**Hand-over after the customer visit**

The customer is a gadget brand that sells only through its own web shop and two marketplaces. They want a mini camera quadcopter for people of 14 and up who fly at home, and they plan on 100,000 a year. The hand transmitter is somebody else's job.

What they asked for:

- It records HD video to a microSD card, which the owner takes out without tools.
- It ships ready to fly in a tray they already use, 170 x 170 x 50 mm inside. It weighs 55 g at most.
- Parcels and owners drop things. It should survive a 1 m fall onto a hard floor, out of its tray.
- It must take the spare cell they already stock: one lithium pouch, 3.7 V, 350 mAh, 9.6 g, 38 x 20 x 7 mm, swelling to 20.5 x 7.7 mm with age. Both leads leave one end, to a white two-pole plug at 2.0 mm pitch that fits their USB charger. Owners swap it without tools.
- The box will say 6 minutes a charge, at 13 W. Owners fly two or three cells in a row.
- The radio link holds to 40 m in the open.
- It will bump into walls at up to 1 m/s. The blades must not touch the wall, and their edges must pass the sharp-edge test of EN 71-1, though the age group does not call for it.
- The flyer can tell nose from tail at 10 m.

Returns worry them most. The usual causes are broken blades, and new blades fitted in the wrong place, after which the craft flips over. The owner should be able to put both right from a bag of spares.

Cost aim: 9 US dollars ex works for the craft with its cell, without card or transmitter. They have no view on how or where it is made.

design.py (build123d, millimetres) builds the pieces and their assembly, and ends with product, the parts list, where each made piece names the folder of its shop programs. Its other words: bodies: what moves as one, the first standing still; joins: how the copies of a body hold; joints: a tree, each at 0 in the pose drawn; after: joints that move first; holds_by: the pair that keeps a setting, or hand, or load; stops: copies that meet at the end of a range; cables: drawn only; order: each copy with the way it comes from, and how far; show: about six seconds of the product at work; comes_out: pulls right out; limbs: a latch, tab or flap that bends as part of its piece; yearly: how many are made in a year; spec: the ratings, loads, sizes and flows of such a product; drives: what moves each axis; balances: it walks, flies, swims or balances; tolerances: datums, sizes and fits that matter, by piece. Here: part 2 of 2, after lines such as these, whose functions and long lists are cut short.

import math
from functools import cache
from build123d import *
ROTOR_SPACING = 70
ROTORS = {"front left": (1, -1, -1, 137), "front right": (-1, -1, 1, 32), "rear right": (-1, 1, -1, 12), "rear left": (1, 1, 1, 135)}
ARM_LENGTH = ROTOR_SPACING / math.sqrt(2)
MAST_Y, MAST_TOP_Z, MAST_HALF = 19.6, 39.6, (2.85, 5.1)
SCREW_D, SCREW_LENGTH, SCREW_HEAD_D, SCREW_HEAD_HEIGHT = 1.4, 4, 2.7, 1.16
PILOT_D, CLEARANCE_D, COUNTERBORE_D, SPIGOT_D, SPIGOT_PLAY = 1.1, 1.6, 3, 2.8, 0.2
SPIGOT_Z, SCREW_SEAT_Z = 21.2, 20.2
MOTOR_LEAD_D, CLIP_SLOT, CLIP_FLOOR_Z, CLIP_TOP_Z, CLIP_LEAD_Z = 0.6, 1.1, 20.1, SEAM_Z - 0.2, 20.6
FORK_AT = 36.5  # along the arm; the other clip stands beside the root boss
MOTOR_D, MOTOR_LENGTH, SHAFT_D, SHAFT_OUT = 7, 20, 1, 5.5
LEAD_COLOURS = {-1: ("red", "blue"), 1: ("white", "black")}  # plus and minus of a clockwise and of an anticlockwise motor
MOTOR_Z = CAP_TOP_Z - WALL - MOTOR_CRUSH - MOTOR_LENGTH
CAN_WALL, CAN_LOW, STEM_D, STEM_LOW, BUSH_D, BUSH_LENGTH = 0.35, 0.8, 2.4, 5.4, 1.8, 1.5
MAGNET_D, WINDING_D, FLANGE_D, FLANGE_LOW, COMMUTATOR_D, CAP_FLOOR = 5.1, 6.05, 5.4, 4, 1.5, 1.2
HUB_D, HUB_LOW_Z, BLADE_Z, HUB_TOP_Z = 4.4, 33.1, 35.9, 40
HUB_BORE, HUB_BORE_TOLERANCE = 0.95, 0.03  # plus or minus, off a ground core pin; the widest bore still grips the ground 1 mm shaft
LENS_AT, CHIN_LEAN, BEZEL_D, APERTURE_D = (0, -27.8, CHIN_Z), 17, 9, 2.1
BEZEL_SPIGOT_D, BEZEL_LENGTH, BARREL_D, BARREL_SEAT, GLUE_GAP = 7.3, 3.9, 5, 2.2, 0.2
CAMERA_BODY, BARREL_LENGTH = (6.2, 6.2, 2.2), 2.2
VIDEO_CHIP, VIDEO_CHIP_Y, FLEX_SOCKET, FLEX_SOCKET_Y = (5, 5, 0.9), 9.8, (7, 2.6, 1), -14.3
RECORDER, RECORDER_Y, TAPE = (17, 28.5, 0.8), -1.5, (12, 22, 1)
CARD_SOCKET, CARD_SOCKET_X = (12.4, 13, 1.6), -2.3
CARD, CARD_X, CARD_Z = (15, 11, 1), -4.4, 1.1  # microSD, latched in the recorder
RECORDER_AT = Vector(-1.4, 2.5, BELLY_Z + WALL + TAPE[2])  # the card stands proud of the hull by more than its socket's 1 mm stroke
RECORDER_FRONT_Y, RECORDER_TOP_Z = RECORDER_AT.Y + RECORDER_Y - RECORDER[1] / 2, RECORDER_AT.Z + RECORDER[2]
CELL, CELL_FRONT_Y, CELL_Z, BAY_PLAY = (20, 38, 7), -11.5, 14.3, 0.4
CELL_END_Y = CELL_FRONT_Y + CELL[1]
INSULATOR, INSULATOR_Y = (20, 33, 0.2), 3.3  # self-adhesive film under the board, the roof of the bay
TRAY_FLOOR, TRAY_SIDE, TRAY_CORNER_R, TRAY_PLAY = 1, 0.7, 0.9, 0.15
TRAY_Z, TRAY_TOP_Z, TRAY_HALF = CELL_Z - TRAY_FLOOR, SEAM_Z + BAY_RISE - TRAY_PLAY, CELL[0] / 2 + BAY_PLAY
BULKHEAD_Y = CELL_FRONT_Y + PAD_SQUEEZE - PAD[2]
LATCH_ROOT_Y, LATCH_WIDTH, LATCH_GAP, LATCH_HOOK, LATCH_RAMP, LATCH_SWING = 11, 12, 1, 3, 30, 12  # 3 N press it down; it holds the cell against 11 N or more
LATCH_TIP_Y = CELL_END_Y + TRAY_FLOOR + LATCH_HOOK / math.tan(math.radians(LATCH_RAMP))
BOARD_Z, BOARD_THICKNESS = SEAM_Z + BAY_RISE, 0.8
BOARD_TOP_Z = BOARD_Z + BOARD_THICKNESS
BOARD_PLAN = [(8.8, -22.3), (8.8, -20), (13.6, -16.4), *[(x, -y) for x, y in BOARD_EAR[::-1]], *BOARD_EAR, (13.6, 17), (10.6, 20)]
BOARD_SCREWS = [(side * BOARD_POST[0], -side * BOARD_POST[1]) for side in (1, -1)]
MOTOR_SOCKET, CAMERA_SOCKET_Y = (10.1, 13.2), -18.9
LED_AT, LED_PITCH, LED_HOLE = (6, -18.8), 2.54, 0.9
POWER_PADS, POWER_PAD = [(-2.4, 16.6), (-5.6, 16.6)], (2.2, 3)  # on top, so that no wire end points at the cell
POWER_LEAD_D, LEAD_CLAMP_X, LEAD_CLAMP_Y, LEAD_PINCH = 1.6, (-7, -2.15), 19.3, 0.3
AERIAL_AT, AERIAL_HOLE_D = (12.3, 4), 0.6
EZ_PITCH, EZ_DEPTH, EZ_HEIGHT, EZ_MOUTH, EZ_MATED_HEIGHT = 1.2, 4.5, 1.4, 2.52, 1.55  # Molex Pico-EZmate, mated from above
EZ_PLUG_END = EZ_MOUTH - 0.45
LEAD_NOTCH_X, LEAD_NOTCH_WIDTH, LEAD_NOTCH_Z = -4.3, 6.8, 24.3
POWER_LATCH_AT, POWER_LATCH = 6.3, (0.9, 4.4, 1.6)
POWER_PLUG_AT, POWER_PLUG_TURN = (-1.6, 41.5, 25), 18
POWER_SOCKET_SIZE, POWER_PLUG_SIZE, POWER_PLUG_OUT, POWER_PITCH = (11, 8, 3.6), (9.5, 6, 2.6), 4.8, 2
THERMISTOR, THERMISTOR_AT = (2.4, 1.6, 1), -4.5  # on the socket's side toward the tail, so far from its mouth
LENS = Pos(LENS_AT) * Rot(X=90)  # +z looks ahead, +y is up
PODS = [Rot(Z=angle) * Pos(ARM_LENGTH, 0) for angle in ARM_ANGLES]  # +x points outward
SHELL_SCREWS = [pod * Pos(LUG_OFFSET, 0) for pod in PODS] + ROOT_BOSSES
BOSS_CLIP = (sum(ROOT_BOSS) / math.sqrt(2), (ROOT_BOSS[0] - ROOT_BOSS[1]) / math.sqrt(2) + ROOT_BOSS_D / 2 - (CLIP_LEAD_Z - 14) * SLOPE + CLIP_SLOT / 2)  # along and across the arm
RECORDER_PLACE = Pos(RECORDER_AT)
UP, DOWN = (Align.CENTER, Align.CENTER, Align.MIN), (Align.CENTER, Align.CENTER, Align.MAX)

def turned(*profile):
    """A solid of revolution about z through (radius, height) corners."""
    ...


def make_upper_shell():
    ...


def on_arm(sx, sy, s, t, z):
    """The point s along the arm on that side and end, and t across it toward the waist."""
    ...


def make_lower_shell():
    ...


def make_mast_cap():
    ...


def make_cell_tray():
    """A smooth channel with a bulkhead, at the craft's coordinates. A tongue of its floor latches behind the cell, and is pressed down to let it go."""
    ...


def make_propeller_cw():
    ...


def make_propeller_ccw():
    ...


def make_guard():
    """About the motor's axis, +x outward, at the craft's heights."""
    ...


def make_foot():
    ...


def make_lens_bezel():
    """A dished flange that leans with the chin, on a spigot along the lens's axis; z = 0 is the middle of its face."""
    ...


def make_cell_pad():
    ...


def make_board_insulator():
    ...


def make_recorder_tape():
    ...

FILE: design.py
# ---------------------------------------------------------------- flight board

def make_flight_board():
    with BuildPart() as part:
        with BuildSketch():
            Polygon(*BOARD_PLAN, *[(-x, y) for x, y in BOARD_PLAN[::-1]], align=None)
            for places, d in ((BOARD_SCREWS, CLEARANCE_D), ([AERIAL_AT], AERIAL_HOLE_D),
                              ([(side * LED_AT[0] + leg * LED_PITCH / 2, LED_AT[1]) for side in (1, -1) for leg in (1, -1)], LED_HOLE)):
                with Locations(*places):
                    Circle(d / 2, mode=Mode.SUBTRACT)
        extrude(amount=BOARD_THICKNESS)
    return part.part


# ---------------------------------------------------------------- bought parts

def sleeve(outer, inner, z0, z1):
    return turned((inner / 2, z0), (outer / 2, z0), (outer / 2, z1), (inner / 2, z1))


def make_motor_can():
    """The drawn steel can, with the stem that carries magnet and bushes."""
    r, top = MOTOR_D / 2, MOTOR_LENGTH
    return turned((r - CAN_WALL, CAN_LOW), (r, CAN_LOW), (r, top - 0.3), (r - 0.3, top), (BUSH_D / 2, top), (BUSH_D / 2, STEM_LOW), (STEM_D / 2, STEM_LOW), (STEM_D / 2, top - 0.6), (r - CAN_WALL, top - 0.6))


def make_motor_magnet():
    return sleeve(MAGNET_D, STEM_D, STEM_LOW + 0.3, MOTOR_LENGTH - 2)


def make_motor_bush():
    return sleeve(BUSH_D, SHAFT_D + 0.04, 0, BUSH_LENGTH)


def make_motor_brush_cap():
    r, rim = MOTOR_D / 2, FLANGE_LOW - 0.8
    with BuildPart() as part:
        add(turned((0, 0), (r - 0.2, 0), (r, 0.2), (r, CAN_LOW), (r - CAN_WALL, CAN_LOW), (r - CAN_WALL, rim), (r - 1.2, rim), (r - 1.2, CAP_FLOOR), (0, CAP_FLOOR)))
        with Locations((0, 0, CAP_FLOOR + 0.6)), PolarLocations(COMMUTATOR_D / 2 + 0.12, 2):  # the brushes
            Box(0.2, 4.6, 0.8, align=UP)
    return part.part


def make_motor_rotor():
    """Shaft, commutator and the flange that carries the winding."""
    r, end = SHAFT_D / 2, MOTOR_LENGTH + SHAFT_OUT
    low, thrust = CAP_FLOOR + 0.05, STEM_LOW - 0.05
    return turned((0, low), (COMMUTATOR_D / 2, low), (COMMUTATOR_D / 2, FLANGE_LOW), (FLANGE_D / 2, FLANGE_LOW), (FLANGE_D / 2, FLANGE_LOW + 1), (BUSH_D / 2, FLANGE_LOW + 1),
                  (BUSH_D / 2, thrust), (r, thrust), (r, end - 0.15), (r - 0.15, end), (0, end))


def make_motor_winding():
    return sleeve(WINDING_D, FLANGE_D, FLANGE_LOW, MOTOR_LENGTH - 2.2)


def make_screw():
    r, head = SCREW_D / 2, SCREW_HEAD_D / 2
    with BuildPart() as part:
        add(turned((0, -SCREW_LENGTH), (0.15, -SCREW_LENGTH), (r, 1.12 - SCREW_LENGTH), (r, 0), (head, 0), (head, 0.6), (head - 0.4, SCREW_HEAD_HEIGHT), (0, SCREW_HEAD_HEIGHT)))
        with Locations((0, 0, 0.5)), PolarLocations(0, 2, angular_range=180):
            Box(1.5, 0.35, 1, align=UP, mode=Mode.SUBTRACT)
    return part.part


def make_led():
    with BuildPart() as part:
        Cylinder(1.5, 5.16, align=UP)
        fillet(part.edges().group_by(Axis.Z)[-1], 1.45)
        Cylinder(1.9, 1, align=UP)
        with GridLocations(LED_PITCH, 0, 2, 1), Locations((0, 0, -4)):
            Box(0.5, 0.5, 4, align=UP)
    return part.part


def make_cell():
    with BuildPart() as part:
        Box(*CELL, align=(Align.CENTER, Align.MIN, Align.MIN))
        fillet(part.edges(), 0.8)
    return part.part


def make_camera_head():
    """z = 0 is the front of its barrel."""
    with BuildPart() as part:
        Cylinder(BARREL_D / 2, BARREL_LENGTH, align=DOWN)
        with Locations((0, 0, -BARREL_LENGTH)):
            Box(*CAMERA_BODY, align=DOWN)
    return part.part


def make_camera_lens():
    with BuildPart() as part:
        Cylinder(APERTURE_D / 2 - 0.05, BARREL_SEAT - 0.4, align=UP)
        fillet(part.edges().group_by(Axis.Z)[-1], 0.4)
    return part.part


def make_recorder():
    """The bought recorder module: board, card socket, video chip, and the socket for the flex tail."""
    with BuildPart() as part:
        with Locations((0, RECORDER_Y)):
            Box(*RECORDER, align=UP)
        with Locations((0, 0, RECORDER[2])):
            with Locations((CARD_SOCKET_X, 0)):
                Box(*CARD_SOCKET, align=UP)
            with Locations((0, VIDEO_CHIP_Y)):
                Box(*VIDEO_CHIP, align=UP)
            with Locations((0, FLEX_SOCKET_Y)):
                Box(*FLEX_SOCKET, align=UP)
        with Locations((CARD_X, 0, CARD_Z - 0.02)):
            Box(CARD[0], CARD[1] + 0.1, CARD[2] + 0.04, align=UP, mode=Mode.SUBTRACT)
    return part.part


def make_card():
    with BuildPart() as part:
        with BuildSketch():
            x, y = CARD[0] / 2, CARD[1] / 2
            Polygon((-x, -y), (x, -y), (x, y - 1.3), (x - 5, y - 1.3), (x - 6.3, y), (-x, y), align=None)
        extrude(amount=CARD[2])
    return part.part


def ez_plug(poles, grip=0.01):
    """A Pico-EZmate plug, keyed by a notch in its nose; its leads leave toward +x."""
    floor, middle = 0.3, EZ_MOUTH - EZ_DEPTH / 2
    long = 2 * (EZ_PLUG_END - middle)
    with BuildPart() as part:
        with Locations((middle, 0, floor)):
            Box(long + 2 * grip, poles * EZ_PITCH + 0.6 + 2 * grip, EZ_MATED_HEIGHT - floor, align=UP)
        with Locations((middle - long / 2, 0)):
            Box(1, 0.5, EZ_MATED_HEIGHT, align=UP, mode=Mode.SUBTRACT)
    return part.part


def ez_socket(poles):
    with BuildPart() as part:
        with Locations((EZ_MOUTH - EZ_DEPTH / 2, 0)):
            Box(EZ_DEPTH, poles * EZ_PITCH + 1.8, EZ_HEIGHT, align=UP)
        add(ez_plug(poles, 0), mode=Mode.SUBTRACT)
        with Locations((EZ_MOUTH, 0, 0.55)), GridLocations(0, EZ_PITCH, 1, poles):  # notches for the leads
            Box(1, 0.7, EZ_HEIGHT, align=UP, mode=Mode.SUBTRACT)
    return part.part


def make_motor_socket():
    return ez_socket(2)


def make_motor_plug():
    return ez_plug(2)


def make_camera_socket():
    return ez_socket(3)


def make_camera_plug():
    return ez_plug(3)


def power_plug_body(less):
    """The plug's keyed section; x = 0 is the socket's mouth."""
    long, wide, high = POWER_PLUG_SIZE
    with BuildPart() as part:
        with Locations((POWER_PLUG_OUT - long / 2, 0)):
            Box(long, wide - less, high - less)
        chamfer(part.edges().filter_by(Axis.X).group_by(Axis.Z)[0], 0.7)
    return part.part


def make_power_plug():
    with BuildPart() as part:
        add(power_plug_body(0))
        with Locations((POWER_PLUG_OUT - 0.5, 0, 0.15)):
            Box(1, POWER_PLUG_SIZE[1] + 0.8, POWER_PLUG_SIZE[2] + 0.3)
    return part.part


def make_thermistor():
    """z = 0 is the face that is glued to the power socket."""
    with BuildPart() as part:
        Box(*THERMISTOR, align=UP)
    return part.part


def make_power_socket():
    long, wide, high = POWER_SOCKET_SIZE
    with BuildPart() as part:
        with Locations((-long / 2, 0)):
            Box(long, wide, high)
        fillet(part.edges().filter_by(Axis.X), 0.4)
        add(power_plug_body(0.03), mode=Mode.SUBTRACT)
        with Locations((-POWER_LATCH_AT, 0, high / 2)):
            Box(*POWER_LATCH, mode=Mode.SUBTRACT)
    return part.part


# ---------------------------------------------------------------- assembly

ROTOR_AXES = [Pos(sx * ROTOR_SPACING / 2, sy * ROTOR_SPACING / 2) for sx, sy, _, _ in ROTORS.values()]
MOTORS = [axis * Pos(Z=MOTOR_Z) for axis in ROTOR_AXES]
BLADES = [axis * Pos(Z=BLADE_Z) * Rot(Z=rotor[3]) for axis, rotor in zip(ROTOR_AXES, ROTORS.values())]
MOTOR_SOCKETS = [Pos(sx * MOTOR_SOCKET[0], sy * MOTOR_SOCKET[1], BOARD_TOP_Z) * Rot(Z=90 - 90 * sx) for sx, sy, _, _ in ROTORS.values()]
CAMERA_SOCKET = Pos(0, CAMERA_SOCKET_Y, BOARD_TOP_Z) * Rot(Z=-90)
POWER_PLUG = Pos(POWER_PLUG_AT) * Rot(Z=POWER_PLUG_TURN)
THERMISTOR_PLACE = POWER_PLUG * Pos(THERMISTOR_AT, -POWER_SOCKET_SIZE[1] / 2, 0) * Rot(X=90)

if __name__ == "__main__":
    guard, foot, screw, led = make_guard(), make_foot(), make_screw(), make_led()
    can, magnet, bush, brush_cap, rotor, winding = make_motor_can(), make_motor_magnet(), make_motor_bush(), make_motor_brush_cap(), make_motor_rotor(), make_motor_winding()
    motor_socket, motor_plug = make_motor_socket(), make_motor_plug()
    assembly = Compound(children=[
        Location() * make_lower_shell(),  # Lower shell-1
        Location() * make_upper_shell(),  # Upper shell-1
        Pos(0, MAST_Y, MAST_TOP_Z) * make_mast_cap(),  # Mast cap-1
        *[axis * foot for axis in ROTOR_AXES],  # Foot
        *[pod * guard for pod in PODS],  # Guard
        BLADES[0] * make_propeller_cw(),  # White propeller CW-1
        BLADES[1] * make_propeller_ccw(),  # White propeller CCW-1
        BLADES[2] * make_propeller_cw(),  # Black propeller CW-1
        BLADES[3] * make_propeller_ccw(),  # Black propeller CCW-1
        *[place * can for place in MOTORS],  # Motor can
        *[place * magnet for place in MOTORS],  # Motor magnet
        *[place * Pos(Z=z) * bush for place in MOTORS for z in (STEM_LOW, MOTOR_LENGTH - BUSH_LENGTH)],  # Motor bush
        *[place * brush_cap for place in MOTORS],  # Motor brush cap
        *[place * rotor for place in MOTORS],  # Motor rotor
        *[place * winding for place in MOTORS],  # Motor winding
        LENS * make_lens_bezel(),  # Lens bezel-1
        LENS * Pos(Z=-BARREL_SEAT) * make_camera_head(),  # Camera head-1
        LENS * Pos(Z=-BARREL_SEAT) * make_camera_lens(),  # Camera lens-1
        RECORDER_PLACE * Pos(0, RECORDER_Y, -TAPE[2]) * make_recorder_tape(),  # Recorder tape-1
        RECORDER_PLACE * make_recorder(),  # Recorder-1
        RECORDER_PLACE * Pos(CARD_X, 0, CARD_Z) * make_card(),  # Memory card-1
        Location() * make_cell_tray(),  # Cell tray-1
        Pos(0, BULKHEAD_Y, CELL_Z + CELL[2] / 2) * Rot(X=-90) * make_cell_pad(),  # Cell pad-1
        Pos(Z=BOARD_Z) * make_flight_board(),  # Flight board-1
        Pos(0, INSULATOR_Y, BOARD_Z - INSULATOR[2]) * make_board_insulator(),  # Board insulator-1
        *[Pos(side * LED_AT[0], LED_AT[1], BOARD_TOP_Z) * led for side in (1, -1)],  # Nose LED
        *[place * motor_socket for place in MOTOR_SOCKETS],  # Motor socket
        *[place * motor_plug for place in MOTOR_SOCKETS],  # Motor plug
        CAMERA_SOCKET * make_camera_socket(),  # Camera socket-1
        CAMERA_SOCKET * make_camera_plug(),  # Camera plug-1
        Pos(0, CELL_FRONT_Y, CELL_Z) * make_cell(),  # Battery-1
        POWER_PLUG * make_power_socket(),  # Power socket-1
        POWER_PLUG * make_power_plug(),  # Power plug-1
        THERMISTOR_PLACE * make_thermistor(),  # Thermistor-1
        *[place * Pos(Z=SCREW_SEAT_Z) * Rot(X=180) * screw for place in SHELL_SCREWS],  # Screw
        *[Pos(x, y, BOARD_TOP_Z) * screw for x, y in BOARD_SCREWS],  # Screw
    ])


# ---------------------------------------------------------------- product

def numbers(vector):
    return [round(v, 2) for v in vector]


def cable(d, colour, points, source="frame"):
    """A lead through (point, direction) pairs; its first end is on the body `source`."""
    return {"d": d, "finish": colour + " plastic", "through": [["frame" if k else source, numbers(at), numbers(Vector(way).normalized())] for k, (at, way) in enumerate(points)]}


def motor_lead(sx, sy, side, colour):
    """From the brush cap down, up the leg's channel, through both clips of the lower arm and up into the plug. The side of the rotor's hand reaches pin 1."""
    arm, t = lambda s, t, z: on_arm(sx, sy, s, t, z), side * CLIP_SLOT / 4
    plug = Vector(sx * (MOTOR_SOCKET[0] + EZ_PLUG_END), sy * (MOTOR_SOCKET[1] - side * EZ_PITCH / 2), PLUG_LEAD_Z)
    return cable(MOTOR_LEAD_D, colour, [
        (arm(ARM_LENGTH + 1, t, MOTOR_Z), (0, 0, -1)), (arm(ARM_LENGTH - 1.4, t, MOTOR_Z - 2.6), arm(-1, 0, 0)), (arm(ARM_LENGTH - 3.85, t, MOTOR_Z), (0, 0, 1)),
        (arm(ARM_LENGTH - 4.2, t, 16), arm(-0.1, 0, 1)), (arm(ARM_LENGTH - 9, t, CLIP_LEAD_Z + 0.1), arm(-1, 0, 0.2)), (arm(FORK_AT, t, CLIP_LEAD_Z), arm(-1, 0, 0)),
        (arm(BOSS_CLIP[0], BOSS_CLIP[1] + t, CLIP_LEAD_Z), arm(-1, 0, 0)), (arm(BOSS_CLIP[0] - 2.9, 1.5 + 1.6 * t, BOARD_Z + 0.2), arm(-0.7, -0.5, 0.9)), (plug, (-sx, 0, 0))])


def recorder_lead(pole, colour):
    """From the plug round the board's nose, past the camera head and in under the tray to the recorder's pad."""
    x = pole * EZ_PITCH
    return cable(0.6, colour, [
        ((x, CAMERA_PLUG_Y, PLUG_LEAD_Z), (0, -1, 0)), ((x + 1, CAMERA_PLUG_Y - 3.3, PLUG_LEAD_Z - 2.2), (0.8, 0, -1)), ((5.2 + x, -22.3, 17.3), (0.2, 0.7, -1)),
        ((5.2 + x, -18.5, 13.4), (0, 1, -0.8)), ((5.2 + x, RECORDER_FRONT_Y + 1.5, RECORDER_TOP_Z + 0.3), (0, 1, 0))])


def power_lead(end, pole, colour, start, *on_the_way):
    """A lead from the cell to its plug (end 1), or from the board to its socket (end -1)."""
    reach = POWER_PLUG_OUT if end > 0 else -POWER_SOCKET_SIZE[0]
    way = Vector(-end, 0, 0).rotate(Axis.Z, POWER_PLUG_TURN)
    return cable(POWER_LEAD_D, colour, [start, *on_the_way, ((POWER_PLUG * Pos(reach, pole * POWER_PITCH / 2)).position, way)], "battery" if end > 0 else "frame")


# Rails: VBAT, 3.7 V from the cell on 22 AWG, 4 A in hover and 6.5 A at full throttle, when it sags to 3 V;
# +5V, 150 mA from the board's step-up converter, which works down to 0.9 V; +3V0, 30 mA from a regulator on +5V.
# The tail plug pair, bought crimped on its leads, is the one that the cells and chargers of such toys have. It is listed for 2 A without
# a time limit; as they all do, the craft runs it over that for the minutes of a flight, in the wash of the rear rotors.
# A thermistor on the socket makes the board land the craft before the plug gets too hot.
# Each motor: its own low-side MOSFET, flyback diode and suppression capacitor on the board, 1 A in hover and 1.6 A at full
# throttle, through a two-pole 2.5 A plug and two 30 AWG leads. All four plugs have VBAT on pin 1 and the MOSFET on pin 2.
# The motors are bought in two hands, which the colours of their leads tell; red or white is plus, and is crimped into pin 1.
# Recorder: +5V, ground and trigger, 110 mA, through the three-pole plug; the camera head hangs on its flex tail.
# Gyro and radio stand on +3V0, the LEDs on a pin of the controller. There is no brake or encoder; pulling the plug pair cuts everything.
CELL_LEAD_Z, BOARD_LEAD_Z, NOTCH_LEAD_Z = CELL_Z + CELL[2] / 2, BOARD_TOP_Z + POWER_LEAD_D / 2, LEAD_NOTCH_Z - POWER_LEAD_D / 2 - 0.25
CAMERA_PLUG_Y, PLUG_LEAD_Z = CAMERA_SOCKET_Y - EZ_PLUG_END, BOARD_TOP_Z + 0.9
FLEX_START = (LENS * Pos(0, CAMERA_BODY[1] / 2, 0.2 - BARREL_SEAT - BARREL_LENGTH - CAMERA_BODY[2])).position
FLEX_END = RECORDER_AT + (0, FLEX_SOCKET_Y - FLEX_SOCKET[1] / 2, RECORDER[2] + FLEX_SOCKET[2] / 2)
cables = [
    *[motor_lead(sx, sy, side, colour) for sx, sy, hand, _ in ROTORS.values() for side, colour in zip((hand, -hand), LEAD_COLOURS[hand])],
    power_lead(1, 1, "red", ((2.4, CELL_END_Y, CELL_LEAD_Z + 2), (0, 1, 0.2)), ((5.6, 33.5, 22.2), (0.8, 1, 0.4)), ((8, 42, 24.5), (-0.5, 1, 0.2))),
    power_lead(1, -1, "black", ((0.4, CELL_END_Y, CELL_LEAD_Z + 0.5), (0.2, 1, 0.2)), ((4.2, 33.5, 20.6), (0.6, 1, 0.5)), ((6.2, 40.3, 23.6), (-0.3, 1, 0.5))),
    power_lead(-1, -1, "black", ((*POWER_PADS[1], BOARD_LEAD_Z), (0.25, 1, 0)), ((-4.4, 20.1, BOARD_LEAD_Z), (0.1, 1, -0.15)), ((-4.6, 23, NOTCH_LEAD_Z), (-0.2, 1, -0.1)), ((-6, 26, NOTCH_LEAD_Z), (-0.9, 1, 0)), ((-12, 28, 22.4), (-1, 0.3, -0.1)), ((-15.6, 34, 23.4), (0.2, 1, 0.5))),
    power_lead(-1, 1, "red", ((*POWER_PADS[0], BOARD_LEAD_Z), (-0.15, 1, 0)), ((-2.7, 20.1, BOARD_LEAD_Z), (0, 1, -0.15)), ((-4, 26.1, NOTCH_LEAD_Z), (-0.5, 1, 0)), ((-12, 29.4, 24.2), (-1, 0.15, 0.2)), ((-17.4, 34, 24.9), (-0.1, 1, 0.1))),
    *[recorder_lead(pole, colour) for pole, colour in ((-1, "red"), (0, "black"), (1, "yellow"))],
    # The thermistor's leads leave through the same notch as the power leads; they have yet to be made longer than those, so that a pull on the plug spares them
    *[cable(0.4, "white", [((k - 0.6, 18.2, BOARD_TOP_Z + 0.2), (-0.15, 1, 0)), ((k - 1.8, 26, NOTCH_LEAD_Z + 0.2), (-0.2, 1, 0)),
                           ((THERMISTOR_PLACE * Pos(k, 0, THERMISTOR[2])).position, Vector(0, 1, 0).rotate(Axis.Z, POWER_PLUG_TURN))]) for k in (-0.3, 0.3)],
    # The flex tail is 18 mm long, and lies in a loop behind the camera head
    cable(0.3, "orange", [(FLEX_START, (0, 0, 1)), (FLEX_START + (0, 1.9, 3), (0, 1, 0)), (FLEX_START + (-0.5, 3.8, 0), (0, 0, -1)), (FLEX_END + (0, -2, 0), (0, 1, -0.1)), (FLEX_END, (0, 1, 0))]),
    # The aerial is solid wire, bent to shape: it stands free under the canopy
    cable(0.6, "grey", [((*AERIAL_AT, BOARD_TOP_Z), (0, 0, 1)), ((9.6, 3.6, 26), (-1, -0.2, 0.5)), ((1.5, -3, 30), (-0.4, -1, 0.1)), ((1, -18, 29.5), (0, -1, -0.1))]),
]

MOTOR = "coreless brushed DC motor 0720, 7 x 20 mm, 3.7 V"
PROPELLERS = ["White propeller CW-1", "White propeller CCW-1", "Black propeller CW-1", "Black propeller CCW-1"]
FOUR = range(1, 5)
copies = lambda name, which=FOUR: [f"{name}-{k}" for k in which]
motor_parts = lambda k: [f"Motor {part}-{k}" for part in ("can", "magnet", "brush cap", "rotor", "winding")] + copies("Motor bush", (2 * k - 1, 2 * k))
ABOVE, BELOW = [0, 0, 1], [0, 0, -1]

product = {
    "name": "Mini camera quadcopter (toy drone)",
    "yearly": 100000,
    "pieces": {
        "Lower shell": {"folder": "lower_shell", "material": "ABS", "finish": "white plastic"},
        "Upper shell": {"folder": "upper_shell", "material": "ABS", "finish": "white plastic"},
        "Mast cap": {"folder": "mast_cap", "material": "ABS", "finish": "white plastic"},
        "Foot": {"folder": "foot", "material": "foam", "finish": "black rubber"},
        "Guard": {"folder": "guard", "material": "PP", "finish": "white plastic"},
        "White propeller CW": {"folder": "propeller_cw", "material": "PP", "finish": "white plastic"},
        "White propeller CCW": {"folder": "propeller_ccw", "material": "PP", "finish": "white plastic"},
        "Black propeller CW": {"folder": "propeller_cw", "material": "PP", "finish": "black plastic"},
        "Black propeller CCW": {"folder": "propeller_ccw", "material": "PP", "finish": "black plastic"},
        "Lens bezel": {"folder": "lens_bezel", "material": "ABS", "finish": "black plastic"},
        "Flight board": {"folder": "flight_board", "material": "FR4", "finish": "green plastic"},
        "Cell pad": {"folder": "cell_pad", "material": "foam", "finish": "dark grey rubber"},
        "Cell tray": {"folder": "cell_tray", "material": "PA6", "finish": "white plastic"},
        "Board insulator": {"folder": "board_insulator", "material": "PET", "finish": "black plastic"},
        "Recorder tape": {"folder": "recorder_tape", "material": "foam", "finish": "dark grey rubber"},
        "Motor can": {"bought": MOTOR, "material": "steel", "finish": "nickel", "grams": 1.3},
        "Motor magnet": {"bought": MOTOR, "material": "neodymium", "finish": "blackened steel", "grams": 1.3},
        "Motor bush": {"bought": MOTOR, "material": "sintered bronze", "finish": "brass", "grams": 0.02},
        "Motor brush cap": {"bought": MOTOR, "material": "PA6", "finish": "black plastic", "grams": 0.1},
        "Motor rotor": {"bought": MOTOR, "material": "steel", "finish": "steel", "grams": 0.2},
        "Motor winding": {"bought": MOTOR, "material": "copper", "finish": "copper", "grams": 0.4},
        "Camera head": {"bought": "HD camera head 6.2 x 6.2 mm on a flex tail", "finish": "black plastic", "grams": 0.3},
        "Camera lens": {"bought": "HD camera head 6.2 x 6.2 mm on a flex tail", "material": "glass", "finish": "#6a2468 plastic", "grams": 0.01},
        "Recorder": {"bought": "video recorder module with push-push microSD socket, 3.7 to 5 V, 110 mA", "finish": "blue plastic", "grams": 2.4},
        "Memory card": {"bought": "microSD card", "finish": "black plastic", "grams": 0.25},
        "Battery": {"bought": "lithium polymer cell 702035, 3.7 V 0.35 Ah 25C, with protection circuit and PTC thermistor under its tape", "finish": "aluminium", "grams": 9.6},
        "Nose LED": {"bought": "LED 3", "finish": "red plastic"},
        "Motor socket": {"bought": "Molex Pico-EZmate 78171-0002 socket, 2 poles", "material": "PA6", "finish": "black plastic", "grams": 0.06},
        "Motor plug": {"bought": "Molex Pico-EZmate 78172-0002 plug, 2 poles", "material": "PA6", "finish": "white plastic", "grams": 0.03},
        "Camera socket": {"bought": "Molex Pico-EZmate 78171-0003 socket, 3 poles", "material": "PA6", "finish": "black plastic", "grams": 0.08},
        "Camera plug": {"bought": "Molex Pico-EZmate 78172-0003 plug, 3 poles", "material": "PA6", "finish": "white plastic", "grams": 0.04},
        "Power socket": {"bought": "Molex 51006 socket, 2 poles at 2.0 mm", "material": "PA6", "finish": "white plastic", "grams": 0.3},
        "Power plug": {"bought": "Molex 51005 plug, 2 poles at 2.0 mm", "material": "PA6", "finish": "white plastic", "grams": 0.2},
        "Thermistor": {"bought": "NTC thermistor 10 kohm on two thin leads", "finish": "black plastic", "grams": 0.02},
        "Screw": {"bought": "TAPPING 1.4x4"},
    },
    "bodies": {"frame": ["Lower shell-1"], "battery": ["Battery-1"], **{f"{name} rotor": [f"Motor rotor-{k}", f"Motor winding-{k}", PROPELLERS[k - 1]] for k, name in zip(FOUR, ROTORS)}},
    "joins": [
        ["Mast cap-1", "Upper shell-1", "glue"],
        ["Lens bezel-1", "Lower shell-1", "glue"],
        ["Camera head-1", "Lens bezel-1", "glue"],
        ["Recorder tape-1", "Lower shell-1", "glue"],
        ["Recorder-1", "Recorder tape-1", "glue"],
        ["Memory card-1", "Recorder-1", "press"],  # the socket latches it, and a second push lets it go
        ["Cell pad-1", "Cell tray-1", "glue"],
        ["Board insulator-1", "Flight board-1", "glue"],
        ["Power plug-1", "Power socket-1", "press"],
        ["Thermistor-1", "Power socket-1", "glue"],
        ["Camera plug-1", "Camera socket-1", "press"],
        *[[part, "Flight board-1", "solder"] for part in copies("Motor socket") + copies("Nose LED", (1, 2)) + ["Camera socket-1"]],
        *[[f"Motor plug-{k}", f"Motor socket-{k}", "press"] for k in FOUR],
        *[[f"Foot-{k}", "Lower shell-1", "glue"] for k in FOUR],
        *[[f"Motor can-{k}", "Lower shell-1", "press"] for k in FOUR],
        *[[f"Guard-{k}", "Upper shell-1", "snap"] for k in FOUR],
        *[[PROPELLERS[k - 1], f"Motor rotor-{k}", "press"] for k in FOUR],
    ],
    "joints": [
        *[{"name": name, "type": "hinge", "on": "frame", "moves": f"{name} rotor", "at": numbers(place.position), "axis": [0, 0, ROTORS[name][2]]} for name, place in zip(ROTORS, BLADES)],
        {"name": "battery", "type": "slide", "on": "frame", "moves": "battery", "at": [0, CELL_FRONT_Y, CELL_LEAD_Z], "axis": [0, 1, 0], "range": [0, CELL[1] + 6], "comes_out": True,
         "after": {"latch": LATCH_SWING}, "holds_by": ["latch", "Battery-1"]},
    ],
    "limbs": [{"name": "latch", "of": "Cell tray-1", "box": [[-(LATCH_WIDTH + LATCH_GAP) / 2, LATCH_ROOT_Y, TRAY_Z - 1], [(LATCH_WIDTH + LATCH_GAP) / 2, round(LATCH_TIP_Y + 1), CELL_Z + LATCH_HOOK + 1]],
               "at": [0, LATCH_ROOT_Y, CELL_Z - TRAY_FLOOR / 2], "axis": [-1, 0, 0], "range": [0, LATCH_SWING]}],
    "stops": [{"joint": "battery", "at": 0, "between": ["Battery-1", "Cell pad-1"]}, {"joint": "latch", "at": LATCH_SWING, "between": ["latch", "Lower shell-1"]}],
    # A propeller lifts 12 g at 16,500 rpm for 0.6 mN m, which is hover, and 20 g at 21,000 rpm for 1 mN m.
    "drives": [{"joint": name, "by": [f"Motor can-{k}", f"Motor rotor-{k}"], "rated": 0.0007, "peak": 0.0015, "speed": 21000 * 6} for k, name in zip(FOUR, ROTORS)],
    "balances": True,
    "tolerances": {copy.removesuffix("-1"): {"features": [{"at": [HUB_BORE / 2, 0, 0], "size": [-HUB_BORE_TOLERANCE, HUB_BORE_TOLERANCE]}]} for copy in PROPELLERS},
    "cables": cables,
    "order": [
        {"put": ["Lower shell-1"]},
        {"put": copies("Foot"), "from": BELOW, "travel": 8},
        {"put": ["Lens bezel-1"], "from": [0, -1, 0], "travel": 10},
        {"put": ["Recorder tape-1"], "from": ABOVE, "travel": 20},
        {"put": ["Recorder-1"], "from": ABOVE, "travel": 20},  # the camera's flex tail is plugged in on the bench before this
        {"put": ["Camera head-1", "Camera lens-1"], "path": [[0, 4, 0], [0, 0, 20]]},  # it follows on its slack tail
        {"group": "tray", "steps": [{"put": ["Cell tray-1"]}, {"put": ["Cell pad-1"], "path": [[0, 2, 0], [0, 0, 12]]}]},
        {"put": ["@tray"], "from": ABOVE, "travel": 20},
        *[{"put": motor_parts(k), "from": ABOVE, "travel": 20} for k in FOUR],  # their leads are pressed into the arms' clips
        {"group": "board", "steps": [
            {"put": ["Flight board-1"]},
            {"put": copies("Motor socket") + ["Camera socket-1"] + copies("Nose LED", (1, 2)), "from": ABOVE, "travel": 8},
            {"put": ["Board insulator-1"], "from": BELOW, "travel": 5}]},
        {"put": ["@board"], "from": ABOVE, "travel": 20},
        {"group": "socket", "steps": [{"put": ["Power socket-1"]}, {"put": ["Thermistor-1"], "from": numbers(Vector(0, -1, 0).rotate(Axis.Z, POWER_PLUG_TURN)), "travel": 5}]},
        {"put": ["@socket"], "from": ABOVE, "travel": 5},  # it comes with the board, on its leads
        {"put": copies("Screw", (9, 10)), "from": ABOVE, "travel": 15},
        {"put": copies("Motor plug") + ["Camera plug-1"], "from": ABOVE, "travel": 6},  # they come on the leads of motors and recorder
        {"put": ["Upper shell-1"], "from": ABOVE, "travel": 25},
        {"put": copies("Screw", range(1, 9)), "from": BELOW, "travel": 25},
        {"put": ["Mast cap-1"], "from": ABOVE, "travel": 8},
        {"put": copies("Guard"), "from": ABOVE, "travel": 15},
        {"put": PROPELLERS, "from": ABOVE, "travel": 12},
        {"put": ["Memory card-1"], "from": [-1, 0, 0], "travel": 18},
        {"put": ["Battery-1"], "from": [0, 1, 0], "travel": 45},
        {"put": ["Power plug-1"], "from": numbers(Vector(1, 0, 0).rotate(Axis.Z, POWER_PLUG_TURN)), "travel": 8},
    ],
    "show": [
        {"light": True, "seconds": 0.5},
        {"move": dict(zip(ROTORS, (360, 360, 360, 360))), "seconds": 1.2, "steady": True},  # arming
        {"move": dict(zip(ROTORS, (1800, 1800, 1800, 1800))), "seconds": 1.6, "steady": True},  # hover
        {"move": dict(zip(ROTORS, (3240, 2520, 3240, 2520))), "seconds": 1.3, "steady": True},  # yaw: one diagonal faster
        {"move": dict(zip(ROTORS, (4320, 3600, 5040, 4320))), "seconds": 1.5, "steady": True},  # forward: the rear pair faster
    ],
    "spec": {"grams": 47, "volts": 3.7, "watts": 13, "run_hours": 0.1},
}
